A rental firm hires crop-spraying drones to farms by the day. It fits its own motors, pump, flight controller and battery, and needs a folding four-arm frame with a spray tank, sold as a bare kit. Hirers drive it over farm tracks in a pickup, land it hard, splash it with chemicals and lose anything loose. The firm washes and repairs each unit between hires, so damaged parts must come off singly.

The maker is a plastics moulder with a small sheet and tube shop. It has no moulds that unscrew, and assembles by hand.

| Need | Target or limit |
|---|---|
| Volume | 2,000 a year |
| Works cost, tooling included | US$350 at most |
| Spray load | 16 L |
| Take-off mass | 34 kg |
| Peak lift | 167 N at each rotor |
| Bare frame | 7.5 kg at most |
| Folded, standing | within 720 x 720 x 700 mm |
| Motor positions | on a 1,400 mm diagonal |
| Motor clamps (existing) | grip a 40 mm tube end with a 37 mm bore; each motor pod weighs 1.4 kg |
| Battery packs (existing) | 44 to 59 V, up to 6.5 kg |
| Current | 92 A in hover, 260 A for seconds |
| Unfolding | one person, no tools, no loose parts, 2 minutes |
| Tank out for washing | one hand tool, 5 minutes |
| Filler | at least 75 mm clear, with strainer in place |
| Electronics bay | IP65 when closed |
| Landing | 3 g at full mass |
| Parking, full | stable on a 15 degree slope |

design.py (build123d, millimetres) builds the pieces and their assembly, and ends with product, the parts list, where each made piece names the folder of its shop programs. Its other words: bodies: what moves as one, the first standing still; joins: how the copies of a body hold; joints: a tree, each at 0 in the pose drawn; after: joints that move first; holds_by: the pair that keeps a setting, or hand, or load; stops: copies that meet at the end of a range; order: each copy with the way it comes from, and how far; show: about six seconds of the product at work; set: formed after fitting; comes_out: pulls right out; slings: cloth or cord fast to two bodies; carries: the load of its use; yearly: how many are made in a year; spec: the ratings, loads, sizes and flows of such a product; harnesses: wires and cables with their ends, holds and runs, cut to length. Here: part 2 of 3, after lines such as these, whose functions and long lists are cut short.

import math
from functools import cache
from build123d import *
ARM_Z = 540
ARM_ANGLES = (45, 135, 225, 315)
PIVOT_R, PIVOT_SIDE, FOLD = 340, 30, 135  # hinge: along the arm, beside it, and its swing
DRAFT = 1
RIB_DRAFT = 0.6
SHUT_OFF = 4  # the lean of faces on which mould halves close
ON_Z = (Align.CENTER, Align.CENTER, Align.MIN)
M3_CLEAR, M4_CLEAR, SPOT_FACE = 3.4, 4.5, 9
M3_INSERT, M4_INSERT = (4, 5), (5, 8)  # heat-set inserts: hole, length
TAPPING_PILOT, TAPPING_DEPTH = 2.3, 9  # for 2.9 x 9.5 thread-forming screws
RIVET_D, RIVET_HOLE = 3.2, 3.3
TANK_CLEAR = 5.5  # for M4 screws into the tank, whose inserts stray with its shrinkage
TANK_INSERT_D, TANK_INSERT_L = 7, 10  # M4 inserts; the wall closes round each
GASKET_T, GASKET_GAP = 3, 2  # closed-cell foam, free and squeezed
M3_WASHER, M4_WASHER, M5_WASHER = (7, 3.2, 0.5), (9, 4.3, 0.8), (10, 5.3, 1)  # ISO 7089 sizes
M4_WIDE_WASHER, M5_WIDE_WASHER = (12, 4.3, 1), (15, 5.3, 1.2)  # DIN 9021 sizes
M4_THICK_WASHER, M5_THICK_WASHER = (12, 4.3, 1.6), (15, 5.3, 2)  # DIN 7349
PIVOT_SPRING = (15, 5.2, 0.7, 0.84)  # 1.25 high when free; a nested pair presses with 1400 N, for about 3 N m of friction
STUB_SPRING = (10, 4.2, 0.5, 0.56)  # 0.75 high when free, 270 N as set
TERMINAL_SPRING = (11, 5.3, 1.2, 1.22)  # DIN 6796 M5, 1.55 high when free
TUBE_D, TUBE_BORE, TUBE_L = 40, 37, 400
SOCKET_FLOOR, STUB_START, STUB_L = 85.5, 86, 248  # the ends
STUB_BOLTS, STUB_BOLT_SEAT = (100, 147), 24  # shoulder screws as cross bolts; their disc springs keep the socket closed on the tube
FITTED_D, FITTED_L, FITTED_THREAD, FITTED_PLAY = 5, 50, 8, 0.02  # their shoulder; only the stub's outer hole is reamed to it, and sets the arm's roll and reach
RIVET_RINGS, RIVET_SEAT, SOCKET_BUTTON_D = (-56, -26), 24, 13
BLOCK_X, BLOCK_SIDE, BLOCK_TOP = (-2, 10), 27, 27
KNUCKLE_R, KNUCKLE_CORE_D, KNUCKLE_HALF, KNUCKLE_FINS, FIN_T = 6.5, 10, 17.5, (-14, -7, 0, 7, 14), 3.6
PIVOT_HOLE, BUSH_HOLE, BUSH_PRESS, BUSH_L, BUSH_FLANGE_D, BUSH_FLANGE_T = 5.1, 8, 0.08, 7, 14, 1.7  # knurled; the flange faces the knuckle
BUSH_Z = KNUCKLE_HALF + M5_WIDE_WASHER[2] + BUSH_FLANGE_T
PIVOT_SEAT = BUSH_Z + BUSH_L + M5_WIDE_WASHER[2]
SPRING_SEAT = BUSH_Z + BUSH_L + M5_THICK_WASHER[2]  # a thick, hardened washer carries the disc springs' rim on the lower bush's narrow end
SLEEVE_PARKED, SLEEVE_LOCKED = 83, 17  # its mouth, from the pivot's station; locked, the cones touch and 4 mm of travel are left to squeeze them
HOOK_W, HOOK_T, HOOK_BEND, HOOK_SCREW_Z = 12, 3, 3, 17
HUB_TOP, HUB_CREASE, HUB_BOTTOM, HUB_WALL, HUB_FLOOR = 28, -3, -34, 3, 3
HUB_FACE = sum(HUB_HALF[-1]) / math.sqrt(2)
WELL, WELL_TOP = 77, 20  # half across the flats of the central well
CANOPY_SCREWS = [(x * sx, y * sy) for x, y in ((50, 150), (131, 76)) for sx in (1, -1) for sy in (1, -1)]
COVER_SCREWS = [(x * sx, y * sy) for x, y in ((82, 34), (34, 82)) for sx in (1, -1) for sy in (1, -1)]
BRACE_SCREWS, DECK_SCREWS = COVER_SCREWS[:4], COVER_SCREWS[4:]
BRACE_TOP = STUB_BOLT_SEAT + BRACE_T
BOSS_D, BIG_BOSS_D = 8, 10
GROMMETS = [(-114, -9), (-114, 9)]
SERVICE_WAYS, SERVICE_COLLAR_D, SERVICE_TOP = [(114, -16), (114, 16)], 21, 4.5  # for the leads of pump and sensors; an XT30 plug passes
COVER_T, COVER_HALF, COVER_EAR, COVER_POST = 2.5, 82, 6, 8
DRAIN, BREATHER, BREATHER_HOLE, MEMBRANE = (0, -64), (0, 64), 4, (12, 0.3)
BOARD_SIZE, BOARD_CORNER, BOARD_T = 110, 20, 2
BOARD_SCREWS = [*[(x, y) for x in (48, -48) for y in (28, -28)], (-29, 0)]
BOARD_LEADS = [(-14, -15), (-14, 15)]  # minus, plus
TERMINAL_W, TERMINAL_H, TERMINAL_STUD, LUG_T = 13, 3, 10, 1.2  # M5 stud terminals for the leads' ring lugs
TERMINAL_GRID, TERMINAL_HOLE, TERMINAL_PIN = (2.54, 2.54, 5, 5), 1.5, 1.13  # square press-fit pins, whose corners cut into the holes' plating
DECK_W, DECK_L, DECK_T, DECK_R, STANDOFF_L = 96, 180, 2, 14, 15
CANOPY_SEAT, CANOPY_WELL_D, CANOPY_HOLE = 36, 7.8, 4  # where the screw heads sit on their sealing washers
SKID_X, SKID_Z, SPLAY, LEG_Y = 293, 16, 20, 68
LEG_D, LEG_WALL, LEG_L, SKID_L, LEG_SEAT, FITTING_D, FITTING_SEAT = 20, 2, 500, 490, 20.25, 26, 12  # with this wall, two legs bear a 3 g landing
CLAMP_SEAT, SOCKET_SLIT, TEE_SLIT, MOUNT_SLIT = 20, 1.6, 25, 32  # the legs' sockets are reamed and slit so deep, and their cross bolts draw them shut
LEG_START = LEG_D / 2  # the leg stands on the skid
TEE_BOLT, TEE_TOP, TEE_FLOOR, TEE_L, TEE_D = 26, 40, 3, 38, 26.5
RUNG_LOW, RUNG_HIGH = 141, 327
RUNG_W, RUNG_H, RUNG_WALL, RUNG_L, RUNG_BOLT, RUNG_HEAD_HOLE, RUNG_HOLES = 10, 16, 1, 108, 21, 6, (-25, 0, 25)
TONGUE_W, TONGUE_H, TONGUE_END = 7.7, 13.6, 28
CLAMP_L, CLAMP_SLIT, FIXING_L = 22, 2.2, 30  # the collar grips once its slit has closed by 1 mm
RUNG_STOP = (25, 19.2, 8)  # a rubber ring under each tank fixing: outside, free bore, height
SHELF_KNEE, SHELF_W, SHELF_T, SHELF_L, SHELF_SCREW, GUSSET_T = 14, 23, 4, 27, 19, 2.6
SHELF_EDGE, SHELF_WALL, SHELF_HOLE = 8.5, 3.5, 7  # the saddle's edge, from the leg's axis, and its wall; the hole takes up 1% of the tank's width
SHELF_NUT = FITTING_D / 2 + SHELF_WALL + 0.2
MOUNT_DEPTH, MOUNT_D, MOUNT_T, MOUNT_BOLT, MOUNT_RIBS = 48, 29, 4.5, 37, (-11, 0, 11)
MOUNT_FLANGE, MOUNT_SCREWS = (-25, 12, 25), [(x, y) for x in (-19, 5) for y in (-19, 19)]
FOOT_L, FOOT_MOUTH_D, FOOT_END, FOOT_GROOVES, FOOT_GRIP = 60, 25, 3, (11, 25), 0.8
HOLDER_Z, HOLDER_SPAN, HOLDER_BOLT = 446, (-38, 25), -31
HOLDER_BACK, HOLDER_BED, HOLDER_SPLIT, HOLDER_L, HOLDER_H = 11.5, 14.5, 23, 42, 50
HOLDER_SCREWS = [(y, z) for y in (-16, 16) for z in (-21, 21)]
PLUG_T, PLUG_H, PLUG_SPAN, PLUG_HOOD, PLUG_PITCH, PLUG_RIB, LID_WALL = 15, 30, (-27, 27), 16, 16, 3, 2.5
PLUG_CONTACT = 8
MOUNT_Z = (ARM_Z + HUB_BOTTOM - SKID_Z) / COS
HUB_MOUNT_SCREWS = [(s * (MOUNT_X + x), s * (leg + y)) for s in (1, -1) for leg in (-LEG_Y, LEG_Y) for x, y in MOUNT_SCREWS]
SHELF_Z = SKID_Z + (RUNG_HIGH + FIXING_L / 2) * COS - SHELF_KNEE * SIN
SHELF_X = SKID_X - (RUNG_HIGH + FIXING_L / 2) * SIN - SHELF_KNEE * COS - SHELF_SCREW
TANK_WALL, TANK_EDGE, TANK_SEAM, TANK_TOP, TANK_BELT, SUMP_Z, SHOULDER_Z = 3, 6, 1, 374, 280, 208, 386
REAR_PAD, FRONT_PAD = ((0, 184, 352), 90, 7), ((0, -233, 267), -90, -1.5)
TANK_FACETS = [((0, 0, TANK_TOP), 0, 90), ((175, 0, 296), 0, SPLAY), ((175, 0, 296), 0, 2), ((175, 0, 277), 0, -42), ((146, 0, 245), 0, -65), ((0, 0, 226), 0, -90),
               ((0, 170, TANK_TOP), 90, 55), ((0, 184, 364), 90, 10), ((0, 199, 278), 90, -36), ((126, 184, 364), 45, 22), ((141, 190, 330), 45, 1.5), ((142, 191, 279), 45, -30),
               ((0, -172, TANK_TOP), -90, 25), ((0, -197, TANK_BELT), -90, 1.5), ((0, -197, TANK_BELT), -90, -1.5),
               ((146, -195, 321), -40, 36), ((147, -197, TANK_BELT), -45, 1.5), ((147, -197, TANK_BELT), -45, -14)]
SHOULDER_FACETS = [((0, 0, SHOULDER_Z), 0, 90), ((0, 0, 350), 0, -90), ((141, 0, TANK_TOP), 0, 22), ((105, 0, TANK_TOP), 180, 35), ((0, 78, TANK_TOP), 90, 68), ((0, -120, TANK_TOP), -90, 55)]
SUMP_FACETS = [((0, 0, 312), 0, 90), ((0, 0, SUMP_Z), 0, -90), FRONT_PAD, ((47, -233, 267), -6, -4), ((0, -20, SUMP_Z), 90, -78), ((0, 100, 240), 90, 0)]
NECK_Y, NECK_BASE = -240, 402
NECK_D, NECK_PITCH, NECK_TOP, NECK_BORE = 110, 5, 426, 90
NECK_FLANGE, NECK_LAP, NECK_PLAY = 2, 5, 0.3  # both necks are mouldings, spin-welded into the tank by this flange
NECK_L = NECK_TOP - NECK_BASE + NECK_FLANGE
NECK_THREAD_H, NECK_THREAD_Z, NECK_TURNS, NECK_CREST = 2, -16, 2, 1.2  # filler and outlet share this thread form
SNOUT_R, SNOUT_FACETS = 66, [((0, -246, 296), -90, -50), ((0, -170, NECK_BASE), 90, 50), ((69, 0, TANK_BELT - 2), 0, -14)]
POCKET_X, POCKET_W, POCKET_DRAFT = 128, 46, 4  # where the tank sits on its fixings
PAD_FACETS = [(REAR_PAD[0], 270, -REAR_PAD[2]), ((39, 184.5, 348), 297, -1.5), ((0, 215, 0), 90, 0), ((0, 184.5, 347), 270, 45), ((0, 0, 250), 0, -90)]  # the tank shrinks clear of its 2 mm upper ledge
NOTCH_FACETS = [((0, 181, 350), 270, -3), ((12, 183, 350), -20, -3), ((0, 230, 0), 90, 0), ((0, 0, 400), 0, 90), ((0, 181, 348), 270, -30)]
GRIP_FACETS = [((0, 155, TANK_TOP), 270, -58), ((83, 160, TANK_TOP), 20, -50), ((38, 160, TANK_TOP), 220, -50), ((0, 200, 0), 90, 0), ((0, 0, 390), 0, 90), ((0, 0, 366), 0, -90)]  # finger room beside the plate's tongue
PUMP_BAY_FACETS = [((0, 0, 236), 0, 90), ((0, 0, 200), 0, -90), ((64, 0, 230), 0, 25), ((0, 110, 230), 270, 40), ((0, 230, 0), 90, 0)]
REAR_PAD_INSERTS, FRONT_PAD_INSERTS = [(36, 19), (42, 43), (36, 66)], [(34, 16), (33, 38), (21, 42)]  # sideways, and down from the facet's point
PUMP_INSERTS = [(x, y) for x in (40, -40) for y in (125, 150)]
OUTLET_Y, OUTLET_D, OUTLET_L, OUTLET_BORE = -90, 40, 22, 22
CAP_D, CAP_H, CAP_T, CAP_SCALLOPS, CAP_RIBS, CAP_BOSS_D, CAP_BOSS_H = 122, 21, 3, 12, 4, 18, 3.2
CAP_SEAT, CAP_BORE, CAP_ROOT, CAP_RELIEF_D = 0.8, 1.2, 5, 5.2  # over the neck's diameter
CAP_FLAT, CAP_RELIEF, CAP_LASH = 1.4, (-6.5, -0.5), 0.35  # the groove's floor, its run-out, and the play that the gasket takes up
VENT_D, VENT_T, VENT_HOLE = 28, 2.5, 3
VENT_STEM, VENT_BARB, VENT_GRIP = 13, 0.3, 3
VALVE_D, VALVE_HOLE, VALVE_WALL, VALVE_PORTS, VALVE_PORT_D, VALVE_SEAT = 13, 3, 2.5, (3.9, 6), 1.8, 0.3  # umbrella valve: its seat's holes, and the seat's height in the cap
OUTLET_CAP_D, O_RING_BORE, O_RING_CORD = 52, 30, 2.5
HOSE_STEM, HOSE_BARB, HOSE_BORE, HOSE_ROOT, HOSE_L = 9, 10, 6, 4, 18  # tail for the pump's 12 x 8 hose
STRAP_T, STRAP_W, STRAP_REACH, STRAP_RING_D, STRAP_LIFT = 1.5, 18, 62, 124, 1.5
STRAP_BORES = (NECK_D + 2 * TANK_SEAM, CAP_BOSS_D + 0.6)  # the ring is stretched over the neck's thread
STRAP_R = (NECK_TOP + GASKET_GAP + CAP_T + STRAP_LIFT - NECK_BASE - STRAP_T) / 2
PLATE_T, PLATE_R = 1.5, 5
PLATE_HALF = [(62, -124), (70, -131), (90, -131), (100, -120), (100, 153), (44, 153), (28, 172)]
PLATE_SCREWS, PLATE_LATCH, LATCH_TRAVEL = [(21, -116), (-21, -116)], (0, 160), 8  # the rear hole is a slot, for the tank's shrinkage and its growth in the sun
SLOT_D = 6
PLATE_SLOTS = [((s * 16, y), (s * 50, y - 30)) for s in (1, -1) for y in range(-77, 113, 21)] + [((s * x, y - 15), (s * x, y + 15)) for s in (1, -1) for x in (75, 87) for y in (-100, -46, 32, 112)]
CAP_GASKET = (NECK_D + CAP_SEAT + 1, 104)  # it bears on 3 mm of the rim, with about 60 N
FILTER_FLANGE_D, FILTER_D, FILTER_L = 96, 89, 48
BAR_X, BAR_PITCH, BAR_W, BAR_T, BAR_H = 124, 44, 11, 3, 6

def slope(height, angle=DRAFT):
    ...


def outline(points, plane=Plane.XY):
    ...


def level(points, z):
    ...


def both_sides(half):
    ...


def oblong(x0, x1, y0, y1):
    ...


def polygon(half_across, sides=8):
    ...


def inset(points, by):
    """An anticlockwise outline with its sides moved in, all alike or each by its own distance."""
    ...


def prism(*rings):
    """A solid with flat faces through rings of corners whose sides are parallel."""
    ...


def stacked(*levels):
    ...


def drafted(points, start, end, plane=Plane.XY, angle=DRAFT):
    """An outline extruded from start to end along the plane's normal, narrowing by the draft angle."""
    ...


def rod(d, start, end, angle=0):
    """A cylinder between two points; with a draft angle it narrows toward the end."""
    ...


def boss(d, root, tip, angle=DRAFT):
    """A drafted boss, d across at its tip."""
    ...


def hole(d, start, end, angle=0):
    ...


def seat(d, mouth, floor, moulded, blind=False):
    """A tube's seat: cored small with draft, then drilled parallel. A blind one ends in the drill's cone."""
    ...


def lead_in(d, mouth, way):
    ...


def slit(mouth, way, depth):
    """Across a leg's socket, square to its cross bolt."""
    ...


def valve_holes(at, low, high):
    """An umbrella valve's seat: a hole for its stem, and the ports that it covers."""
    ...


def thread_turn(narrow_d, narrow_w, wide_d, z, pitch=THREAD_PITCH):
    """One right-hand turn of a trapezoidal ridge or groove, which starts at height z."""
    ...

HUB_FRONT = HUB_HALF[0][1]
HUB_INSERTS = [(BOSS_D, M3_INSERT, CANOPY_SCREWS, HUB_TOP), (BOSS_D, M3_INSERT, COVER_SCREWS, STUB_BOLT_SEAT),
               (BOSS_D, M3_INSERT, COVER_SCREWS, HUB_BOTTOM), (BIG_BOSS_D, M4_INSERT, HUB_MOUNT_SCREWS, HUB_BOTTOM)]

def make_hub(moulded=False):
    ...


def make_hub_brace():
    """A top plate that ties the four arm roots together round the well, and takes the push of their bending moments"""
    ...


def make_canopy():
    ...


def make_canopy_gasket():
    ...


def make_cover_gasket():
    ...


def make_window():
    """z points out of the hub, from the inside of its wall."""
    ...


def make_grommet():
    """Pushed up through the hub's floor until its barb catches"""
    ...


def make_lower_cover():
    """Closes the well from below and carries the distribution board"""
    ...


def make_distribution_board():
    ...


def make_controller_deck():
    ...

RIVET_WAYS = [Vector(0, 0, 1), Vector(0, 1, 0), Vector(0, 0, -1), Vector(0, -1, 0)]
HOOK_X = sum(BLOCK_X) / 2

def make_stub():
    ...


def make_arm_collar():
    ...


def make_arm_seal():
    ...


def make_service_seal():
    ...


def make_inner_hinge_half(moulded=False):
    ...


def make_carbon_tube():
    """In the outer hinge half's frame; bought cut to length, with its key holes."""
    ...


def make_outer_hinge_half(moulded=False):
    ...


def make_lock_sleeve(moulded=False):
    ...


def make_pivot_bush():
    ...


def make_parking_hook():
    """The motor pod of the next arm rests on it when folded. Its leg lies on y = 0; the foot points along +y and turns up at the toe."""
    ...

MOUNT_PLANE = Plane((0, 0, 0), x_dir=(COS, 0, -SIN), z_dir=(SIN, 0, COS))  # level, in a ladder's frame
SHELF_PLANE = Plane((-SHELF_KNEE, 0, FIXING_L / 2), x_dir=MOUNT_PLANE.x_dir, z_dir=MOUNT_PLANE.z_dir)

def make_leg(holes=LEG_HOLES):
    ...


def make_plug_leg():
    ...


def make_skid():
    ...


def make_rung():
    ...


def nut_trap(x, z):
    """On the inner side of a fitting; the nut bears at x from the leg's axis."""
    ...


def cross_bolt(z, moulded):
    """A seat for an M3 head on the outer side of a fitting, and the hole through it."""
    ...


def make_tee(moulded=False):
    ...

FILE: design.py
def make_rung_clamp(moulded=False):
    """A slit collar; its two ears go into the rung, where one screw draws them shut."""
    with BuildPart() as clamp:
        for side in (1, -1):
            add(rod(FITTING_D, (0, 0, 0), (0, 0, side * CLAMP_L / 2), DRAFT))
            add(drafted(oblong(-TONGUE_W / 2, TONGUE_W / 2, 0, TONGUE_END), 0, side * TONGUE_H / 2, angle=RIB_DRAFT))
        for side in (1, -1):
            add(drafted(oblong(-CLAMP_SLIT / 2, CLAMP_SLIT / 2, 0, TONGUE_END + 1), 0, side * CLAMP_L / 2, angle=-RIB_DRAFT), mode=Mode.SUBTRACT)
            seat(LEG_SEAT, (0, 0, side * CLAMP_L / 2), (0, 0, 0), moulded)
            lead_in(LEG_SEAT, (0, 0, side * CLAMP_L / 2), (0, 0, -side))
        if not moulded:
            hole(M3_CLEAR, (RUNG_W, RUNG_BOLT, 0), (-RUNG_W, RUNG_BOLT, 0))
    return clamp.part


def make_tank_fixing(moulded=False):
    """A sleeve on the leg, with a tongue for the upper rung; its cross bolt also holds the tank's shelf."""
    with BuildPart() as fixing:
        add(rod(FITTING_D, (0, 0, -FIXING_L / 2), (0, 0, FIXING_L / 2)))
        for side in (1, -1):
            add(drafted(oblong(0, TONGUE_END, -TONGUE_H / 2, TONGUE_H / 2), 0, side * TONGUE_W / 2, Plane.YZ))
            for span in ((FITTING_D / 2 + 0.3, RUNG_BOLT - 3.5), (RUNG_BOLT + 3.5, TONGUE_END + 1)):
                add(drafted(oblong(*span, 2.2 - TONGUE_H / 2, TONGUE_H / 2 - 2.2), side * TONGUE_W / 2, side * 1.3, Plane.YZ), mode=Mode.SUBTRACT)
        hole(M3_CLEAR, (RUNG_W, RUNG_BOLT, 0), (-RUNG_W, RUNG_BOLT, 0))
        cross_bolt(0, moulded)
        for side in (1, -1):
            seat(LEG_SEAT, (0, 0, side * FIXING_L / 2), (0, 0, 0), moulded)
            lead_in(LEG_SEAT, (0, 0, side * FIXING_L / 2), (0, 0, -side))
    return fixing.part


def make_rung_stop():
    """Grips the leg and holds up the upper rung while the tank is out"""
    return ring(*RUNG_STOP)


def make_tank_shelf(moulded=False):
    """A level shelf on a saddle, in its fixing's frame. With the four cross bolts drawn, the tank drops out between the legs with its shelves."""
    side = [SHELF_PLANE.from_local_coords((x, 0, z)) for x, z in ((0, 0), (-SHELF_L, 0), (-SHELF_L, -SHELF_T))]
    back = FITTING_D / 2 + SHELF_WALL
    with BuildPart() as shelf:
        add(drafted(oblong(-SHELF_W / 2, SHELF_W / 2, -FIXING_L / 2, 40), -SHELF_EDGE, -50, Plane.YZ, RIB_DRAFT))
        extrude(outline([(0, FIXING_L / 2 - 0.5), *[(p.X, p.Z) for p in side], (-back, -FIXING_L / 2 - 1), (0, -FIXING_L / 2 - 1)], Plane.XZ), SHELF_W, both=True, mode=Mode.INTERSECT)
        with BuildPart(mode=Mode.SUBTRACT):
            add(drafted(oblong(GUSSET_T - SHELF_W / 2, SHELF_W / 2 - GUSSET_T, -20, 40), -back + 4, -50, Plane.YZ, -RIB_DRAFT))
            split(bisect_by=SHELF_PLANE.offset(-SHELF_T), keep=Keep.BOTTOM)
            hole(2 * back, (0, 0, -FIXING_L), (0, 0, FIXING_L))
        nut_trap(SHELF_NUT, 0)
        hole(FITTING_D, (0, 0, -FIXING_L), (0, 0, FIXING_L))
        hole(M3_CLEAR, (0, 0, 0), (-FITTING_D, 0, 0))
        if not moulded:
            hole(SHELF_HOLE, *[SHELF_PLANE.from_local_coords((-SHELF_SCREW, 0, z)) for z in (1, -SHELF_T - 1)])
    return shelf.part


def make_leg_mount(moulded=False):
    """The origin is where the leg's axis meets the hub's underside."""
    inner, outer, half = MOUNT_FLANGE
    leg_end = LEG_START + LEG_L - MOUNT_Z
    with BuildPart() as mount:
        add(drafted([(inner + 3, -half), (outer - 3, -half), (outer, 3 - half), (outer, -12), (outer + 4, -6), (outer + 4, 6), (outer, 12), (outer, half - 3), (outer - 3, half), (inner + 3, half), (inner, half - 3), (inner, 3 - half)], 12, -12))
        split(bisect_by=MOUNT_PLANE.offset(-MOUNT_T))
        add(rod(MOUNT_D, (0, 0, 6), (0, 0, -MOUNT_DEPTH), DRAFT))
        for y in MOUNT_RIBS:
            wall = -math.sqrt((MOUNT_D / 2 - 1) ** 2 - y ** 2)
            add(stacked((oblong(inner + 1, wall + 4, y - 1.7, y + 1.7), 9), (oblong(wall - 1.5, wall + 4, y - 1.2, y + 1.2), 6 - MOUNT_BOLT)))
        split(bisect_by=MOUNT_PLANE, keep=Keep.BOTTOM)
        seat(CLAMP_SEAT, (0, 0, -MOUNT_DEPTH), (0, 0, leg_end), moulded, blind=True)
        lead_in(CLAMP_SEAT, (0, 0, -MOUNT_DEPTH), (0, 0, 1))
        add(slit(-MOUNT_DEPTH, 1, MOUNT_SLIT), mode=Mode.SUBTRACT)
        hole(MOUNT_D - 7, (0, 0, 8), (0, 0, leg_end + 4), DRAFT)
        hole(LEG_D - 5, (0, 0, leg_end), (0, 0, leg_end + 4), DRAFT)
        for side in (1, -1):
            hole(SPOT_FACE, (side * FITTING_SEAT, 0, -MOUNT_BOLT), (side * MOUNT_D, 0, -MOUNT_BOLT))
        if not moulded:
            hole(M3_CLEAR, (MOUNT_D, 0, -MOUNT_BOLT), (-MOUNT_D, 0, -MOUNT_BOLT))
            for at in MOUNT_SCREWS:
                hole(M4_CLEAR, *[MOUNT_PLANE.from_local_coords((*at, z)) for z in (1, -MOUNT_T - 1)])
    return mount.part


def make_foot():
    """The skid's end lies on z = 0, and the skid runs toward +z."""
    r, bore, mouth = SKID_Z, (LEG_D - FOOT_GRIP) / 2, FOOT_L - FOOT_END
    grooves = [(r - deep, z - FOOT_END + along) for z in FOOT_GROOVES for deep, along in ((0, -1.2), (1.2, -0.7), (1.2, 0.7), (0, 1.2))]
    with BuildPart() as foot:
        revolve(outline([(0, -FOOT_END), (r, -FOOT_END), *grooves, (r, 27), (FOOT_MOUTH_D / 2, mouth - 8), (FOOT_MOUTH_D / 2, mouth), (bore + 0.8, mouth), (bore, mouth - 1.5), (bore, 0), (0, 0)], Plane.XZ))
        fillet(foot.edges().filter_by(GeomType.CIRCLE).group_by(Axis.Z)[0], 5)
    return foot.part


def make_plug_holder(moulded=False):
    """A sleeve on the leg, with a bed for the battery plug on its outer side."""
    low, high = HOLDER_SPAN
    r = FITTING_D / 2
    with BuildPart() as holder:
        add(rod(FITTING_D, (0, 0, low), (0, 0, high)))
        add(prism(*[[(x, y, z) for y, z in oblong(-half, half, bottom, high)] for x, half, bottom in ((0, r + 0.2, -HOLDER_H / 2 - slope(HOLDER_BACK, SHUT_OFF)), (HOLDER_BACK, r + 0.5, -HOLDER_H / 2))]))
        with BuildSketch(Plane.YZ.offset(HOLDER_BACK)):
            RectangleRounded(HOLDER_L, HOLDER_H, 4)
        extrude(amount=HOLDER_BED - HOLDER_BACK)
        add(drafted(oblong(-PLUG_RIB / 2, PLUG_RIB / 2, -10, 10), HOLDER_BED, HOLDER_BED + 1.5, Plane.YZ))  # keys the plug against the pull
        for side in (1, -1):
            add(drafted(oblong(-HOLDER_L / 2 + 1, HOLDER_L / 2 - 1, *sorted((side * (PLUG_H / 2 + 0.1), side * (PLUG_H / 2 + 3.2)))), HOLDER_BED, HOLDER_SPLIT, Plane.YZ))
            add(drafted(oblong(*sorted((side * 6, side * 11)), -PLUG_H / 2 + 0.5, PLUG_H / 2 - 0.5), HOLDER_BED, HOLDER_BACK - 1, Plane.YZ), mode=Mode.SUBTRACT)
            for end in (1, -1):
                add(drafted(oblong(*sorted((side * 6, side * 11)), *sorted((end * (PLUG_H / 2 + 3.6), end * (high - 2.5)))), HOLDER_BED, HOLDER_BACK - 1, Plane.YZ), mode=Mode.SUBTRACT)
        for at in HOLDER_SCREWS:
            boss(7, (HOLDER_BED, *at), (HOLDER_SPLIT, *at))
            hole(TAPPING_PILOT, (HOLDER_SPLIT, *at), (HOLDER_BED, *at))
        for z in HOLDER_SPAN:
            seat(LEG_SEAT, (0, 0, z), (0, 0, 0), moulded)
            lead_in(LEG_SEAT, (0, 0, z), (0, 0, -math.copysign(1, z)))
        for side in (1, -1):
            hole(SPOT_FACE, (0, side * FITTING_SEAT, HOLDER_BOLT), (0, side * FITTING_D, HOLDER_BOLT))
        if not moulded:
            hole(M3_CLEAR, (0, r, HOLDER_BOLT), (0, -r, HOLDER_BOLT))
    return holder.part


def lid_channel():
    return drafted(oblong(-HOLDER_L, HOLDER_L, -PLUG_H / 2 - 0.4, PLUG_H / 2 + 0.4), 0, HOLDER_BED + PLUG_T - HOLDER_SPLIT, angle=3)


def make_plug_lid():
    """z points away from the leg, from the face that meets the holder; x runs along the plug."""
    deep, half = HOLDER_BED + PLUG_T - HOLDER_SPLIT, PLUG_H / 2 + 0.2
    with BuildPart() as lid:
        with BuildSketch():
            RectangleRounded(HOLDER_L, HOLDER_H, 4)
            with Locations(*HOLDER_SCREWS):
                Circle(M3_CLEAR / 2, mode=Mode.SUBTRACT)
        extrude(amount=LID_WALL)
        add(drafted(oblong(-HOLDER_L / 2, HOLDER_L / 2, -half - LID_WALL, half + LID_WALL), LID_WALL, deep + LID_WALL + 1.5))
        for x in (-13, 0, 13):
            add(drafted(oblong(x - 5.5, x + 5.5, -half, half), deep + LID_WALL + 1.5, deep + LID_WALL - 0.5, angle=3), mode=Mode.SUBTRACT)
        add(lid_channel(), mode=Mode.SUBTRACT)
    return lid.part


def make_battery_plug():
    """In the holder's frame; the mouth faces -y and the leads are soldered at +y."""
    mouth, tail = PLUG_SPAN
    x = HOLDER_BED + PLUG_T / 2
    with BuildPart() as plug:
        with BuildSketch(Plane.XZ.offset(-mouth)), Locations((x, 0)):
            RectangleRounded(PLUG_T, PLUG_H, 3)
        extrude(amount=mouth - tail + PLUG_HOOD)
        with BuildSketch(Plane.XZ.offset(-mouth)), Locations((x, 0)):
            RectangleRounded(PLUG_T - 3, PLUG_H - 3, 2)
        extrude(amount=-14, mode=Mode.SUBTRACT)
        add([rod(PLUG_CONTACT, (x, mouth + 2, z), (x, mouth + 14, z)) for z in (PLUG_PITCH / 2, -PLUG_PITCH / 2)])
        with Locations((HOLDER_BED, 0, 0)):
            Box(3.4, PLUG_RIB + 0.2, PLUG_H, mode=Mode.SUBTRACT)
    return plug.part


def make_plug_hood():
    with BuildPart() as hood:
        with BuildSketch(Plane.XZ.offset(-PLUG_SPAN[1])), Locations((HOLDER_BED + PLUG_T / 2, 0)):
            RectangleRounded(PLUG_T, PLUG_H, 3)
        extrude(amount=PLUG_HOOD)
        chamfer(hood.edges().group_by(Axis.Y)[-1], 1.5)
    return hood.part


# ---- Tank
NECK = Pos(0, NECK_Y, NECK_TOP)
OUTLET = Pos(0, OUTLET_Y, SUMP_Z - OUTLET_L) * Rot(180, 0, 0)


def facet_plane(facet):
    at, bearing, rise = facet
    return Plane(at, x_dir=Vector(0, 1, 0).rotate(Axis.Z, bearing), z_dir=Vector(1, 0, 0).rotate(Axis.Y, -rise).rotate(Axis.Z, bearing))


def with_mirror(facets):
    return facets + [((-x, y, z), 180 - bearing, rise) for (x, y, z), bearing, rise in facets if x]


def faceted(facets, edge, grow, start=None):
    """A block cut by facets, its edges rounded, then grown or shrunk all over."""
    with BuildPart() as lump:
        add(start or Solid.make_box(800, 800, 600, Plane((-400, -400, 0))))
        for facet in facets:
            split(bisect_by=facet_plane(facet).offset(-edge), keep=Keep.BOTTOM)
        offset(amount=edge + grow, kind=Kind.ARC)
    return lump.part


def tank_pocket(wall=0):
    with BuildPart() as pocket:
        add(drafted(inset(oblong(POCKET_X, 220, -POCKET_W / 2, POCKET_W / 2), -wall), SHELF_Z + wall, SUMP_Z, angle=-POCKET_DRAFT))
        fillet(pocket.edges().filter_by(lambda e: abs((e % 0).Z) > 0.9), 1.5 * TANK_EDGE + wall)
        fillet(pocket.faces().sort_by(Axis.Z)[-1].edges(), TANK_EDGE - 1 + wall)
    return pocket.part


def insert_pocket(wall):
    with BuildPart() as pocket:
        add(rod(TANK_INSERT_D + 2 * wall, (0, 0, 1), (0, 0, -TANK_INSERT_L - wall)))
        if wall:
            fillet(pocket.edges().group_by(Axis.Z)[0], wall)
    return pocket.part


def threaded_neck(d, length, bore):
    """z = 0 is the rim; the flange lies on the tank, length below it, and the spigot centres it while it is welded."""
    r, inner = d / 2, d / 2 - TANK_WALL
    with BuildPart() as neck:
        revolve(outline([(bore / 2, 0), (r, 0), (r, NECK_FLANGE - length), (r + NECK_LAP, NECK_FLANGE - length), (r + NECK_LAP, -length), (r - NECK_PLAY / 2, -length), (r - 0.5, -length - TANK_WALL),
                         (inner + slope(length), -length - TANK_WALL), (inner, -TANK_WALL), (bore / 2 + 0.1, -TANK_WALL)], Plane.YZ))
        for k in range(NECK_TURNS):
            add(thread_turn(d + 2 * NECK_THREAD_H, NECK_CREST, d - 0.6, NECK_THREAD_Z + k * NECK_PITCH, NECK_PITCH))
    return neck.part


def make_filler_neck():
    return threaded_neck(NECK_D, NECK_L, NECK_BORE)


def make_outlet_neck():
    return threaded_neck(OUTLET_D, OUTLET_L, OUTLET_BORE)


@cache
def tank_form(wall=0):
    """The tank's outside, or the room one wall inside it."""
    with BuildPart() as snout:
        r = SNOUT_R - TANK_EDGE
        top, drop = NECK_TOP - NECK_L - TANK_EDGE, 150
        add(rod(2 * r, (0, NECK_Y, top), (0, NECK_Y, top - drop), -1.5))
        split(bisect_by=Plane.XZ.offset(-NECK_Y))
        extrude(outline(both_sides([(r + slope(drop, 1.5), top - drop), (r, top)]), Plane.XZ.offset(-NECK_Y)), 120, dir=(0, 1, 0))
    shoulder = faceted(SHOULDER_FACETS + [((0, -128, 0), -90, 0)], TANK_EDGE, -wall)
    grip = faceted(GRIP_FACETS, 3, wall)
    with BuildPart() as form:
        add(faceted(with_mirror(TANK_FACETS), TANK_EDGE, -wall))
        add([faceted(with_mirror(SNOUT_FACETS), TANK_EDGE, -wall, snout.part), faceted(with_mirror(SUMP_FACETS), TANK_EDGE, -wall), shoulder, shoulder.mirror(Plane.YZ)])
        fillet(form.edges(Select.NEW), TANK_SEAM + wall)
        for recess in (faceted(with_mirror(PUMP_BAY_FACETS), 3, wall), *[Rot(0, 0, turn) * Pos(0, y) * tank_pocket(wall) for turn in (0, 180) for y in (LEG_Y, -LEG_Y)]):
            add(recess, mode=Mode.SUBTRACT)
            fillet(form.edges(Select.NEW).sort_by(SortBy.LENGTH, reverse=True), TANK_EDGE - 1 - wall)
        for recess in (*[faceted(with_mirror(facets), 3, wall) for facets in (PAD_FACETS, NOTCH_FACETS)], grip, grip.mirror(Plane.YZ)):
            add(recess, mode=Mode.SUBTRACT)
        add([Location(at) * insert_pocket(wall) for at in TANK_INSERTS], mode=Mode.SUBTRACT)
    return form.part


def on_pad(pad, places):
    return [Plane(facet_plane(pad).from_local_coords((side * x, -down, 0)), z_dir=facet_plane(pad).z_dir) for x, down in places for side in (1, -1)]


BAR_SCREWS = [(x, y) for x in (BAR_X, -BAR_X) for y in (BAR_PITCH / 2, -BAR_PITCH / 2)]
SHELF_SCREWS = [(side * SHELF_X, side * y) for side in (1, -1) for y in (-LEG_Y, LEG_Y)]
PAD_INSERTS = on_pad(REAR_PAD, REAR_PAD_INSERTS) + on_pad(FRONT_PAD, FRONT_PAD_INSERTS)
TANK_INSERTS = [*[Plane((*at, TANK_TOP)) for at in (*PLATE_SCREWS, PLATE_LATCH)], *[Plane((*at, SHOULDER_Z)) for at in BAR_SCREWS],
                *[Plane((*at, SHELF_Z), z_dir=(0, 0, -1)) for at in SHELF_SCREWS], *[Plane((*at, PUMP_BAY_FACETS[0][0][2]), z_dir=(0, 0, -1)) for at in PUMP_INSERTS], *PAD_INSERTS]


def make_tank():
    with BuildPart() as tank:
        add(tank_form())
        add(tank_form(TANK_WALL), mode=Mode.SUBTRACT)
        add([place * rod(d, (0, 0, 0), (0, 0, -length - 2 * TANK_WALL)) for place, d, length in ((NECK, NECK_D, NECK_L), (OUTLET, OUTLET_D, OUTLET_L))], mode=Mode.SUBTRACT)
    return tank.part


def screw_cap(d, neck, moulded):
    """A threaded cup with finger scallops; z = 0 is the rim of the neck that it closes."""
    top = GASKET_GAP + CAP_T
    with BuildPart() as cap:
        add(rod(d, (0, 0, top - CAP_H), (0, 0, top), DRAFT))
        chamfer(cap.edges().group_by(Axis.Z)[-1], 1.2)
        scallop = rod(d / 4, (d / 2 + d / 8 - 1.2, 0, top - 0.6 * CAP_H), (d / 2 + d / 8 - 1.2, 0, top), -DRAFT)
        add([scallop.rotate(Axis.Z, (k + 0.5) * 360 / CAP_SCALLOPS) for k in range(CAP_SCALLOPS)], mode=Mode.SUBTRACT)
        hole(neck + CAP_SEAT, (0, 0, GASKET_GAP), (0, 0, top - CAP_H), -RIB_DRAFT)
        if not moulded:
            hole(neck + CAP_BORE, (0, 0, top - CAP_H), (0, 0, CAP_RELIEF[0]))
            hole(neck + CAP_RELIEF_D, *[(0, 0, z) for z in CAP_RELIEF])
            for k in range(NECK_TURNS + 1):
                groove = thread_turn(neck + CAP_ROOT, CAP_FLAT, neck + CAP_BORE - 0.6, NECK_THREAD_Z + CAP_LASH + (k - 0.5) * NECK_PITCH, NECK_PITCH)
                add(groove.rotate(Axis.Z, 180), mode=Mode.SUBTRACT)
    return cap.part

def make_filler_cap(moulded=False):
    top = GASKET_GAP + CAP_T
    with BuildPart() as cap:
        add(screw_cap(CAP_D, NECK_D, moulded))
        for r in (CAP_D / 2 - 6, CAP_D / 4):
            revolve(outline([(r - 1.2, top), (r + 1.2, top), (r + 0.5, top + 0.7), (r - 0.5, top + 0.7)], Plane.XZ))
        with BuildSketch(Plane.XY.offset(top)), PolarLocations(0.36 * CAP_D, CAP_RIBS, 180 / CAP_RIBS):
            SlotOverall(20, 7)
        extrude(amount=1.2)
        add(rod(VENT_D + 4, (0, 0, top), (0, 0, top + STRAP_LIFT), 10))
        add(rod(CAP_BOSS_D, (0, 0, top), (0, 0, top + CAP_BOSS_H)))
        hole(VENT_STEM, (0, 0, top + CAP_BOSS_H), (0, 0, top + CAP_BOSS_H - VENT_GRIP))
        hole(VENT_D, (0, 0, GASKET_GAP), (0, 0, GASKET_GAP + STRAP_LIFT), 30)
        boss(CAP_BOSS_D, (0, 0, GASKET_GAP + STRAP_LIFT), (0, 0, VALVE_SEAT))
        hole(VENT_STEM + 2 * VENT_BARB, (0, 0, top + CAP_BOSS_H - VENT_GRIP), (0, 0, VALVE_SEAT + VALVE_WALL))
        valve_holes((0, 0), VALVE_SEAT, VALVE_SEAT + VALVE_WALL)
    return cap.part


def make_vent_button():
    """Snaps into the filler cap over the strap's eye, and lets air to the cap's one-way valve."""
    r = VENT_STEM / 2
    with BuildPart() as button:
        Cylinder(VENT_D / 2, VENT_T, align=ON_Z)
        chamfer(button.edges().group_by(Axis.Z)[-1], 1)
        revolve(outline([(0, 0), (r - 0.05, 0), (r - 0.05, -VENT_GRIP), (r + VENT_BARB, -VENT_GRIP), (r + VENT_BARB, -VENT_GRIP - 0.4), (r - 0.3, -VENT_GRIP - 2), (0, -VENT_GRIP - 2)], Plane.XZ))
        hole(VENT_STEM - 2.4, (0, 0, -VENT_GRIP - 2), (0, 0, 0.5), DRAFT)
        hole(VENT_HOLE, (0, 0, 0), (0, 0, VENT_T))
    return button.part


def make_outlet_cap(moulded=False):
    """The buyer's pump draws through its hose tail, and shuts it when it stands"""
    top, r, spigot = GASKET_GAP + CAP_T, HOSE_STEM / 2, O_RING_BORE / 2 + 0.3
    with BuildPart() as cap:
        add(screw_cap(OUTLET_CAP_D, OUTLET_D, moulded))
        revolve(outline([(spigot - 2, GASKET_GAP), (spigot - 1.8, 0.2), (spigot, 0.2), (spigot, GASKET_GAP)], Plane.XZ))  # holds the O-ring and limits its squeeze
        revolve(outline([(x, top + z) for x, z in ((0, 0), (r + 2, 0), (r, HOSE_ROOT), (r, HOSE_L - 6), (HOSE_BARB / 2, HOSE_L - 6), (r - 0.5, HOSE_L), (0, HOSE_L))], Plane.XZ))
        hole(HOSE_BORE, (0, 0, top + HOSE_L), (0, 0, GASKET_GAP), -DRAFT)
    return cap.part


def ring(d, bore, height):
    with BuildPart() as part:
        with BuildSketch():
            Circle(d / 2)
            Circle(bore / 2, mode=Mode.SUBTRACT)
        extrude(amount=height)
    return part.part


def make_cap_gasket():
    return ring(*CAP_GASKET, GASKET_T)


def make_cap_strap():
    """A ring round the neck, a loop over the cap's rim and an eye that turns under the vent button."""
    top = STRAP_T + 2 * STRAP_R
    with BuildPart() as strap:
        for z, d, bore in zip((0, top), (STRAP_RING_D, VENT_D), STRAP_BORES):
            with BuildSketch(Plane.XY.offset(z)):
                Circle(d / 2)
                Rectangle(STRAP_W, STRAP_REACH, align=(Align.CENTER, Align.MAX))
                Circle(bore / 2, mode=Mode.SUBTRACT)
            extrude(amount=STRAP_T)
        revolve(outline(oblong(-STRAP_W / 2, STRAP_W / 2, 0, STRAP_T), Plane.XZ.offset(STRAP_REACH)), Axis((0, -STRAP_REACH, STRAP_T + STRAP_R), (-1, 0, 0)), 180)
    return strap.part


def make_battery_plate():
    with BuildPart() as plate:
        with BuildSketch() as flat:
            add(outline(both_sides(PLATE_HALF)))
            fillet(flat.vertices(), PLATE_R)
            add([SlotCenterPoint((Vector(a) + Vector(b)) / 2, a, SLOT_D, mode=Mode.PRIVATE) for a, b in PLATE_SLOTS], mode=Mode.SUBTRACT)
            with Locations(*PLATE_SCREWS):
                Circle(TANK_CLEAR / 2, mode=Mode.SUBTRACT)
            with Locations(PLATE_LATCH):
                SlotCenterToCenter(LATCH_TRAVEL, SLOT_D, rotation=90, mode=Mode.SUBTRACT)
        extrude(amount=PLATE_T)
    return plate.part


def make_strap_bar():
    """A bridge that the battery's strap is threaded under."""
    with BuildPart() as bar:
        with BuildSketch(Plane.XY.offset(BAR_H)):
            SlotCenterToCenter(BAR_PITCH, BAR_W, rotation=90)
        extrude(amount=-BAR_T)
        chamfer(bar.edges().group_by(Axis.Z)[-1], 0.8)
        for y in (BAR_PITCH / 2, -BAR_PITCH / 2):
            boss(BIG_BOSS_D, (0, y, BAR_H - BAR_T), (0, y, 0))
            hole(TANK_CLEAR, (0, y, BAR_H), (0, y, 0), -DRAFT)
    return bar.part


# ---- Standard parts
def make_button_screw(d, length):
    """ISO 7380"""
    with BuildPart() as screw:
        with BuildSketch(Plane.XZ):
            with BuildLine():
                Polyline((0.38 * d, 0.55 * d), (0, 0.55 * d), (0, -length), (0.38 * d, -length), (d / 2, 0.12 * d - length), (d / 2, 0), (0.95 * d, 0), (0.95 * d, 0.08 * d))
                RadiusArc((0.95 * d, 0.08 * d), (0.38 * d, 0.55 * d), -d)
            make_face()
        revolve()
        extrude(level(polygon(0.31 * d, 6), 0.55 * d), -0.35 * d, mode=Mode.SUBTRACT)
    return screw.part


def make_cap_screw(d, length):
    """ISO 4762"""
    with BuildPart() as screw:
        Cylinder(0.875 * d, d, align=ON_Z)
        add(rod(d, (0, 0, 0), (0, 0, -length)))
        extrude(level(polygon(0.375 * d, 6), d), -0.55 * d, mode=Mode.SUBTRACT)
    return screw.part


def make_tapping_screw():
    with BuildPart() as screw:
        revolve(outline([(0, -9.5), (0.3, -9.5), (1.45, -7.2), (1.45, 0), (2.75, 0), (2.75, 1.4), (1.8, 2.4), (0, 2.4)], Plane.XZ))
        with Locations((0, 0, 2.4)):
            Box(2.8, 0.7, 2.4, mode=Mode.SUBTRACT)
            Box(0.7, 2.8, 2.4, mode=Mode.SUBTRACT)
    return screw.part


def make_lock_nut(d, flats, hexagon, height):
    """ISO 10511"""
    with BuildPart() as nut:
        extrude(outline(polygon(flats / 2, 6)), hexagon)
        add(rod(0.94 * flats, (0, 0, hexagon), (0, 0, height), 15))
        hole(d, (0, 0, 0), (0, 0, height))
    return nut.part


def make_blind_rivet():
    """Drawn as set through the socket and the stub."""
    grip, r = RIVET_SEAT - TUBE_BORE / 2, RIVET_D / 2
    with BuildPart() as rivet:
        with BuildSketch(Plane.XZ):
            with BuildLine():
                Polyline((1, 1.3), (1, 0.4), (0, 0.4), (0, -grip - 4), (r, -grip - 4), (2.3, -grip - 1.3), (r, -grip - 0.1), (r, 0), (3.35, 0), (3.35, 0.45))
                RadiusArc((3.35, 0.45), (1, 1.3), -5)
            make_face()
        revolve()
    return rivet.part


def make_disc_spring(d, bore, t, height):
    with BuildPart() as spring:
        revolve(outline([(d / 2, 0), (d / 2, t), (bore / 2, height), (bore / 2, height - t)], Plane.XZ))
    return spring.part


def make_shoulder_screw():
    """The origin is under the head."""
    with BuildPart() as screw:
        Cylinder(4.5, 4, align=ON_Z)
        add(rod(FITTED_D - FITTED_PLAY, (0, 0, 0), (0, 0, -FITTED_L)))
        chamfer(screw.edges().group_by(Axis.Z)[0], 0.3)
        add(rod(4, (0, 0, -FITTED_L), (0, 0, -FITTED_L - FITTED_THREAD)))
        extrude(level(polygon(1.25, 6), 4), -2, mode=Mode.SUBTRACT)
    return screw.part


def make_umbrella_valve():
    """Its skirt lies under z = 0 and is pressed to the seat by the barb on its stem."""
    r = VALVE_HOLE / 2
    with BuildPart() as valve:
        revolve(outline([(0, -1.5), (r + 1, -1.3), (VALVE_D / 2, -0.4), (VALVE_D / 2, 0.1), (VALVE_D / 2 - 1, 0.1), (r + 0.05, -0.3), (r + 0.05, VALVE_WALL), (r + 0.6, VALVE_WALL),
                         (r + 0.6, VALVE_WALL + 0.5), (r - 0.5, VALVE_WALL + 2.5), (0, VALVE_WALL + 2.5)], Plane.XZ))
    return valve.part


def make_vent_membrane():
    with BuildPart() as membrane:
        Cylinder(MEMBRANE[0] / 2, MEMBRANE[1], align=ON_Z)
    return membrane.part


def make_o_ring():
    with BuildPart() as o_ring:
        Torus((O_RING_BORE + O_RING_CORD) / 2, O_RING_CORD / 2)
    return o_ring.part


def make_power_terminal():
    with BuildPart() as terminal:
        Box(TERMINAL_W, TERMINAL_W, TERMINAL_H, align=ON_Z)
        Cylinder(2.5, TERMINAL_H + TERMINAL_STUD, align=ON_Z)
        with BuildSketch(), GridLocations(*TERMINAL_GRID):
            Rectangle(TERMINAL_PIN, TERMINAL_PIN)
        extrude(amount=-3.5)
    return terminal.part


def make_standoff():
    with BuildPart() as standoff:
        extrude(outline(polygon(2.75, 6)), STANDOFF_L)
        add(rod(3, (0, 0, 0), (0, 0, -6)))
        hole(3, (0, 0, STANDOFF_L), (0, 0, STANDOFF_L - 8))
    return standoff.part


def make_ring_screw():
    """A thumb screw with its D-ring folded flat."""
    with BuildPart() as screw:
        Cylinder(6, 5, align=ON_Z)
        chamfer(screw.edges().group_by(Axis.Z)[-1], 1)
        add(rod(4, (0, 0, 0), (0, 0, -8)))
        with Locations((-11, 0, 2.5)):
            Torus(9, 1.2)
    return screw.part


def make_filter():
    with BuildPart() as basket:
        add(rod(FILTER_D, (0, 0, 0), (0, 0, -FILTER_L), 8))
        Cylinder(FILTER_FLANGE_D / 2, 1, align=ON_Z)
        hole(FILTER_D - 2, (0, 0, 1), (0, 0, 1 - FILTER_L), 8)
        with Locations((0, 0, -FILTER_L)), GridLocations(6, 0, 9, 1):
            Box(3, 54, 4, mode=Mode.SUBTRACT)
    return basket.part


# ---- Places
def pointing(at, way, x=None):
    return Location(Plane(at, x_dir=x, z_dir=way))


UP, DOWN = (0, 0, 1), (0, 0, -1)
HUB = Pos(0, 0, ARM_Z)
COVER = Pos(0, 0, ARM_Z + HUB_BOTTOM - GASKET_GAP)
TERMINALS = [COVER * Pos(*at, COVER_POST + BOARD_T) for at in BOARD_LEADS]
ARMS = [HUB * Rot(0, 0, angle) for angle in ARM_ANGLES]
HINGES = [arm * Pos(PIVOT_R, 0) for arm in ARMS]
PIVOTS = [hinge * Pos(0, -PIVOT_SIDE) for hinge in HINGES]
FOLDED = [pivot * Rot(0, 0, -FOLD) * Pos(0, PIVOT_SIDE) for pivot in PIVOTS]
LADDERS = [Rot(0, 0, turn) * Pos(SKID_X, 0, SKID_Z) * Rot(0, -SPLAY, 0) for turn in (0, 180)]
LEGS = [ladder * Pos(0, y) for ladder in LADDERS for y in (-LEG_Y, LEG_Y)]
HOLDER = LEGS[2] * Pos(0, 0, HOLDER_Z)
LEG_BOLTS = [(leg * Pos(0, 0, z), FITTING_SEAT + washer) for z, washer in ((0, 0), (TEE_BOLT, 0), (MOUNT_Z - MOUNT_BOLT, M3_WASHER[2])) for leg in LEGS]
LEG_BOLTS += [(HOLDER * Pos(0, 0, HOLDER_BOLT) * Rot(0, 0, -90), FITTING_SEAT)]
FIXINGS = [leg * Pos(0, 0, RUNG_HIGH) for leg in LEGS]
STUB_NUTS = [arm * pointing((r, 0, -STUB_BOLT_SEAT), DOWN) for arm in ARMS for r in STUB_BOLTS]
PIVOT_NUTS = [pivot * pointing((0, 0, -SPRING_SEAT), DOWN) for pivot in PIVOTS]
RUNG_BOLTS = [ladder * Pos(0, y, z) for z in (RUNG_LOW, RUNG_HIGH) for ladder in LADDERS for y in (RUNG_BOLT - LEG_Y, LEG_Y - RUNG_BOLT)]

if __name__ == "__main__":
    stub, collar, inner, outer, tube = make_stub(), make_arm_collar(), make_inner_hinge_half(), make_outer_hinge_half(), make_carbon_tube()
    seal, sleeve, bush, hook, bar = make_arm_seal(), make_lock_sleeve(), make_pivot_bush(), make_parking_hook(), make_strap_bar()
    leg, skid, tee, foot, mount = make_leg(), make_skid(), make_tee(), make_foot(), make_leg_mount()
    rung, clamp, fixing, shelf, rung_stop = make_rung(), make_rung_clamp(), make_tank_fixing(), make_tank_shelf(), make_rung_stop()
    m3x8, m3x10, m3x14, m3x30, m3x35, m4x8, m4x12 = [make_button_screw(*size) for size in ((3, 8), (3, 10), (3, 14), (3, 30), (3, 35), (4, 8), (4, 12))]
    fitted_bolt, m5x70, valve, service_seal = make_shoulder_screw(), make_cap_screw(5, 70), make_umbrella_valve(), make_service_seal()
    m3_nut, m4_nut, m5_nut = make_lock_nut(3, 5.5, 2.4, 4), make_lock_nut(4, 7, 3.2, 5), make_lock_nut(5, 8, 4.7, 6.2)
    m3_insert, m4_insert, tank_insert = ring(M3_INSERT[0], 3, -M3_INSERT[1]), ring(M4_INSERT[0], 4, -M4_INSERT[1]), ring(TANK_INSERT_D, 4, -TANK_INSERT_L)
    m3_washer, m4_washer, m5_washer, m4_wide, m5_wide, m4_thick, m5_thick = [ring(*size) for size in (M3_WASHER, M4_WASHER, M5_WASHER, M4_WIDE_WASHER, M5_WIDE_WASHER, M4_THICK_WASHER, M5_THICK_WASHER)]
    tapping, rivet, standoff, grommet = make_tapping_screw(), make_blind_rivet(), make_standoff(), make_grommet()
    pivot_spring, stub_spring, terminal_spring = [make_disc_spring(*size) for size in (PIVOT_SPRING, STUB_SPRING, TERMINAL_SPRING)]
    terminal = make_power_terminal()
    assembly = Compound(children=[
        HUB * make_hub(),  # Hub-1
        HUB * make_canopy(),  # Canopy-1
        HUB * Pos(0, 0, HUB_TOP) * make_canopy_gasket(),  # Canopy gasket-1
        HUB * pointing((0, HUB_FRONT + HUB_WALL, HUB_TOP), (0, -1, 0), (1, 0, 0)) * Rot(RIB_DRAFT, 0, 0) * Pos(0, -HUB_TOP) * make_window(),  # Window-1
        COVER * make_lower_cover(),  # Lower cover-1
        COVER * make_cover_gasket(),  # Cover gasket-1
        COVER * Pos(0, 0, COVER_POST) * make_distribution_board(),  # Distribution board-1
        *[place * terminal for place in TERMINALS],  # Power terminal
        *[place * Pos(0, 0, TERMINAL_H + LUG_T) * terminal_spring for place in TERMINALS],  # Terminal washer
        *[place * Pos(0, 0, TERMINAL_H + LUG_T + TERMINAL_SPRING[3]) * m5_nut for place in TERMINALS],  # Terminal nut
        COVER * Pos(*DRAIN, -COVER_T) * valve,  # Drain valve-1
        COVER * Pos(*BREATHER) * make_vent_membrane(),  # Vent membrane-1
        HUB * Pos(0, 0, STUB_BOLT_SEAT) * make_hub_brace(),  # Hub brace-1
        *[HUB * Pos(*at, BRACE_TOP) * m3x8 for at in BRACE_SCREWS],  # Brace screw
        *[HUB * pointing((*at, SERVICE_TOP), DOWN) * service_seal for at in SERVICE_WAYS],  # Service seal
        HUB * Pos(0, 0, BRACE_TOP + STANDOFF_L) * make_controller_deck(),  # Controller deck-1
        *[HUB * Pos(*at, BRACE_TOP) * standoff for at in DECK_SCREWS],  # Deck standoff
        *[HUB * Pos(*at) * grommet for at in GROMMETS],  # Grommet
        *[HUB * pointing((*at, z), (0, 0, z)) * m3_insert for _, _, places, z in HUB_INSERTS[:3] for at in places],  # Insert M3
        *[COVER * Pos(*at, COVER_POST) * m3_insert for at in BOARD_SCREWS],  # Insert M3
        *[HUB * pointing((*at, HUB_BOTTOM), DOWN) * m4_insert for at in HUB_MOUNT_SCREWS],  # Insert M4
        *[HUB * Pos(*at, CANOPY_SEAT) * m3_washer for at in CANOPY_SCREWS],  # Canopy sealing washer
        *[HUB * Pos(*at, CANOPY_SEAT + M3_WASHER[2]) * m3x14 for at in CANOPY_SCREWS],  # Canopy screw
        *[COVER * pointing((*at, -COVER_T), DOWN) * m3x10 for at in COVER_SCREWS],  # Cover screw
        *[COVER * Pos(*at, COVER_POST + BOARD_T) * m3x8 for at in BOARD_SCREWS],  # Board screw
        *[HUB * Pos(*at, BRACE_TOP + STANDOFF_L + DECK_T) * m3x8 for at in DECK_SCREWS],  # Deck screw
        *[arm * Pos(STUB_START, 0) * stub for arm in ARMS],  # Stub
        *[arm * Pos(HUB_FACE, 0) * Rot(0, 90, 0) * collar for arm in ARMS],  # Arm collar
        *[arm * Pos(WELL + 0.2, 0) * Rot(0, 90, 0) * Rot(0, 0, 180) * seal for arm in ARMS],  # Arm seal
        *[arm * Pos(r, 0, BRACE_TOP) * m5_washer for arm in ARMS for r in STUB_BOLTS],  # Stub sealing washer
        *[arm * Pos(r, 0, BRACE_TOP + M5_WASHER[2]) * fitted_bolt for arm in ARMS for r in STUB_BOLTS],  # Stub bolt
        *[place * m4_wide for place in STUB_NUTS],  # Stub washer
        *[place * Pos(0, 0, M4_WIDE_WASHER[2]) * stub_spring for place in STUB_NUTS],  # Stub spring
        *[place * Pos(0, 0, M4_WIDE_WASHER[2] + STUB_SPRING[3]) * m4_nut for place in STUB_NUTS],  # Stub nut
        *[hinge * inner for hinge in HINGES],  # Inner hinge half
        *[hinge * pointing(Vector(x, 0, 0) + way * RIVET_SEAT, way) * rivet for hinge in HINGES for way in RIVET_WAYS for x in RIVET_RINGS],  # Blind rivet
        *[hinge * Pos(HOOK_X, BLOCK_SIDE) * hook for hinge in HINGES],  # Parking hook
        *[hinge * pointing((HOOK_X, BLOCK_SIDE + HOOK_T, z), (0, 1, 0)) * tapping for hinge in HINGES for z in (HOOK_SCREW_Z, -HOOK_SCREW_Z)],  # Hook screw
        *[pivot * pointing((0, 0, z), (0, 0, -z)) * bush for pivot in PIVOTS for z in (BUSH_Z, -BUSH_Z)],  # Pivot bush
        *[pivot * pointing((0, 0, z), (0, 0, z)) * m5_wide for pivot in PIVOTS for z in (KNUCKLE_HALF, -KNUCKLE_HALF)],  # Friction washer
        *[pivot * Pos(0, 0, BUSH_Z + BUSH_L) * m5_wide for pivot in PIVOTS],  # Pivot washer
        *[pivot * Pos(0, 0, -SPRING_SEAT) * m5_thick for pivot in PIVOTS],  # Backing washer
        *[pivot * Pos(0, 0, PIVOT_SEAT) * m5x70 for pivot in PIVOTS],  # Pivot screw
        *[place * Pos(0, 0, z) * pivot_spring for place in PIVOT_NUTS for z in (0, PIVOT_SPRING[2])],  # Pivot spring
        *[place * Pos(0, 0, sum(PIVOT_SPRING[2:])) * m5_nut for place in PIVOT_NUTS],  # Pivot nut
        *[place * outer for place in FOLDED],  # Outer hinge half
        *[place * tube for place in FOLDED],  # Carbon tube
        *[place * Pos(SLEEVE_PARKED, 0) * Rot(0, 90, 0) * sleeve for place in FOLDED],  # Lock sleeve
        *[place * Pos(0, 0, MOUNT_Z) * mount for place in LEGS],  # Leg mount
        *[HUB * pointing((*at, HUB_BOTTOM - MOUNT_T), DOWN) * m4_washer for at in HUB_MOUNT_SCREWS],  # Mount washer
        *[HUB * pointing((*at, HUB_BOTTOM - MOUNT_T - M4_WASHER[2]), DOWN) * m4x12 for at in HUB_MOUNT_SCREWS],  # Mount screw
        *[LEGS[k] * Pos(0, 0, LEG_START) * leg for k in (0, 1, 3)],  # Leg
        LEGS[2] * Pos(0, 0, LEG_START) * make_plug_leg(),  # Plug leg-1
        *[ladder * skid for ladder in LADDERS],  # Skid
        *[place * tee for place in LEGS],  # Tee
        *[ladder * pointing((0, y, 0), (0, -y, 0)) * foot for ladder in LADDERS for y in (-SKID_L / 2, SKID_L / 2)],  # Foot
        *[ladder * Pos(0, 0, z) * rung for z in (RUNG_LOW, RUNG_HIGH) for ladder in LADDERS],  # Rung
        *[place * Pos(0, 0, RUNG_LOW) * Rot(0, 0, 180 * k) * clamp for k, place in enumerate(LEGS)],  # Rung clamp
        *[place * Rot(180 * k, 0, 0) * fixing for k, place in enumerate(FIXINGS)],  # Tank fixing
        *[place * Pos(0, 0, -FIXING_L / 2 - RUNG_STOP[2]) * rung_stop for place in FIXINGS],  # Rung stop
        *[place * shelf for place in FIXINGS],  # Tank shelf
        *[place * pointing((FITTING_SEAT, 0, 0), (1, 0, 0)) * m3x35 for place in FIXINGS],  # Shelf bolt
        *[place * pointing((-SHELF_NUT, 0, 0), (-1, 0, 0), (0, 1, 0)) * m3_nut for place in FIXINGS],  # Shelf nut
        *[place * pointing((x, 0, MOUNT_Z - MOUNT_BOLT), (x, 0, 0)) * m3_washer for x in (FITTING_SEAT, -FITTING_SEAT) for place in LEGS],  # Leg washer
        *[place * pointing((x, 0, 0), (1, 0, 0)) * m3x30 for place, x in LEG_BOLTS],  # Leg bolt
        *[place * pointing((-x, 0, 0), (-1, 0, 0), (0, 1, 0)) * m3_nut for place, x in LEG_BOLTS],  # Leg nut
        *[place * pointing((TONGUE_W / 2, 0, 0), (1, 0, 0)) * m3x14 for place in RUNG_BOLTS],  # Rung screw
        *[place * pointing((-RUNG_W / 2, 0, 0), (-1, 0, 0)) * m3_nut for place in RUNG_BOLTS],  # Rung nut
        HOLDER * make_plug_holder(),  # Plug holder-1
        HOLDER * make_battery_plug(),  # Battery plug-1
        HOLDER * make_plug_hood(),  # Plug hood-1
        HOLDER * pointing((HOLDER_SPLIT, 0, 0), (1, 0, 0), (0, 1, 0)) * make_plug_lid(),  # Plug lid-1
        *[HOLDER * pointing((HOLDER_SPLIT + LID_WALL, *at), (1, 0, 0)) * tapping for at in HOLDER_SCREWS],  # Lid screw
        Pos(0, 0, 0) * make_tank(),  # Tank-1
        NECK * make_filler_neck(),  # Filler neck-1
        OUTLET * make_outlet_neck(),  # Outlet neck-1
        *[Location(at) * tank_insert for at in TANK_INSERTS],  # Tank insert
        *[pointing((*at, SHELF_Z - SHELF_T), DOWN) * m4_thick for at in SHELF_SCREWS],  # Tank washer
        *[pointing((*at, SHELF_Z - SHELF_T - M4_THICK_WASHER[2]), DOWN) * m4x12 for at in SHELF_SCREWS],  # Tank screw
        NECK * make_filter(),  # Filter-1
        NECK * make_filler_cap(),  # Filler cap-1
        NECK * Pos(0, 0, GASKET_GAP - GASKET_T) * make_cap_gasket(),  # Cap gasket-1
        NECK * Pos(0, 0, GASKET_GAP + CAP_T + CAP_BOSS_H) * make_vent_button(),  # Vent button-1
        NECK * Pos(0, 0, VALVE_SEAT) * valve,  # Vent valve-1
        Pos(0, NECK_Y, NECK_BASE) * make_cap_strap(),  # Cap strap-1
        OUTLET * make_outlet_cap(),  # Outlet cap-1
        OUTLET * Pos(0, 0, GASKET_GAP / 2) * make_o_ring(),  # Outlet O-ring-1
        Pos(0, 0, TANK_TOP) * make_battery_plate(),  # Battery plate-1
        *[Pos(*at, TANK_TOP + PLATE_T) * m4x8 for at in PLATE_SCREWS],  # Plate screw
        Pos(*PLATE_LATCH, TANK_TOP + PLATE_T) * make_ring_screw(),  # Ring screw-1
        *[Pos(x, 0, SHOULDER_Z) * bar for x in (BAR_X, -BAR_X)],  # Strap bar
        *[Pos(*at, SHOULDER_Z + BAR_H) * m4x12 for at in BAR_SCREWS],  # Bar screw
    ])


# ---- The product
def copies(name, first, count=1):
    return [f"{name}-{k}" for k in range(first, first + count)]


def point(place, *at):
    return [round(v, 3) for v in (place * Pos(*at)).position]


def heading(place, *way):
    return [round(v, 6) for v in (place * Pos(*way)).position - place.position]


def put(names, way, travel=30):
    return {"put": names, "from": list(way), "travel": travel}


def screw_on(name, neck):
    return {**put([name], heading(neck, *UP), CAP_H), "lead": NECK_PITCH, "at": point(neck, 0, 0, 0)}


def arm_steps(n):
    hinge, folded = HINGES[n - 1], FOLDED[n - 1]
    out, back, side, fold_side = [heading(hinge, *way) for way in ((1, 0, 0), (-1, 0, 0), (0, 1, 0), (0, -1, 0))]
    return [{"group": f"stub {n}", "steps": [
                {"put": copies("Inner hinge half", n)}, *[{"put": copies("Pivot bush", 2 * n - k), "path": [[0, 0, z], [25 * v for v in fold_side]]} for k, z in ((1, -BUSH_L - 2), (0, BUSH_L + 2))],
                put(copies("Stub", n), back, 70),
                *[put(copies("Blind rivet", 8 * n - 7 + 2 * k, 2), heading(hinge, *way)) for k, way in enumerate(RIVET_WAYS)],
                put(copies("Parking hook", n), side), put(copies("Hook screw", 2 * n - 1, 2), side), put(copies("Arm collar", n), back, 100)]},
            put([f"@stub {n}"], out, 95), put(copies("Arm seal", n), back, 15)], [
            {"group": f"outer arm {n}", "steps": [{"put": copies("Carbon tube", n)}, put(copies("Outer hinge half", n), heading(folded, -1, 0, 0), 70),
                                                  put(copies("Lock sleeve", n), heading(folded, 1, 0, 0), 330)]},
            put([f"@outer arm {n}"], fold_side, 60), put(copies("Friction washer", 2 * n - 1, 2), heading(hinge, -1, -0.5, 0), 25),
            put(copies("Pivot washer", n), UP), put(copies("Pivot screw", n), UP, 80), put(copies("Backing washer", n), DOWN),
            *[put([name], DOWN) for name in copies("Pivot spring", 2 * n - 1, 2)], put(copies("Pivot nut", n), DOWN)]


def ladder_steps(n):
    out, inward, along, against, up, down = [heading(LADDERS[n - 1], *way) for way in ((1, 0, 0), (-1, 0, 0), (0, 1, 0), (0, -1, 0), UP, DOWN)]
    first = 2 * n - 1

    def bolts(row, screw="Leg bolt", nut="Leg nut"):
        return [put(copies(screw, 4 * row + first, 2), out, 40), put(copies(nut, 4 * row + first, 2), inward, 12)]

    def rung_group(name, row, ends):
        return [{"group": name, "steps": [{"put": copies("Rung", 2 * row + n)}, put(ends[:1], against), put(ends[1:], along)]}, put([f"@{name}"], up, 400), *bolts(row, "Rung screw", "Rung nut")]

    holder = [put(["Plug holder-1"], up, 110), put(["Leg bolt-13"], against, 40), put(["Leg nut-13"], along, 12)]
    return [{"group": f"ladder {n}", "steps": [
                {"put": copies("Skid", n)}, put(copies("Tee", first), against, 210), put(copies("Tee", first + 1), along, 210), *bolts(0),
                put(copies("Foot", first), against, 70), put(copies("Foot", first + 1), along, 70), put(LEG_NAMES[first - 1:first + 1], up, 40), *bolts(1),
                *rung_group(f"lower rung {n}", 0, copies("Rung clamp", first, 2)), put(copies("Rung stop", first, 2), up, 220),
                *rung_group(f"upper rung {n}", 1, copies("Tank fixing", first, 2)), *holder * (n == 2)]},
            put([f"@ladder {n}"], down, 150), put(copies("Leg washer", first, 2), out), put(copies("Leg washer", 4 + first, 2), inward, 12), *bolts(2)]
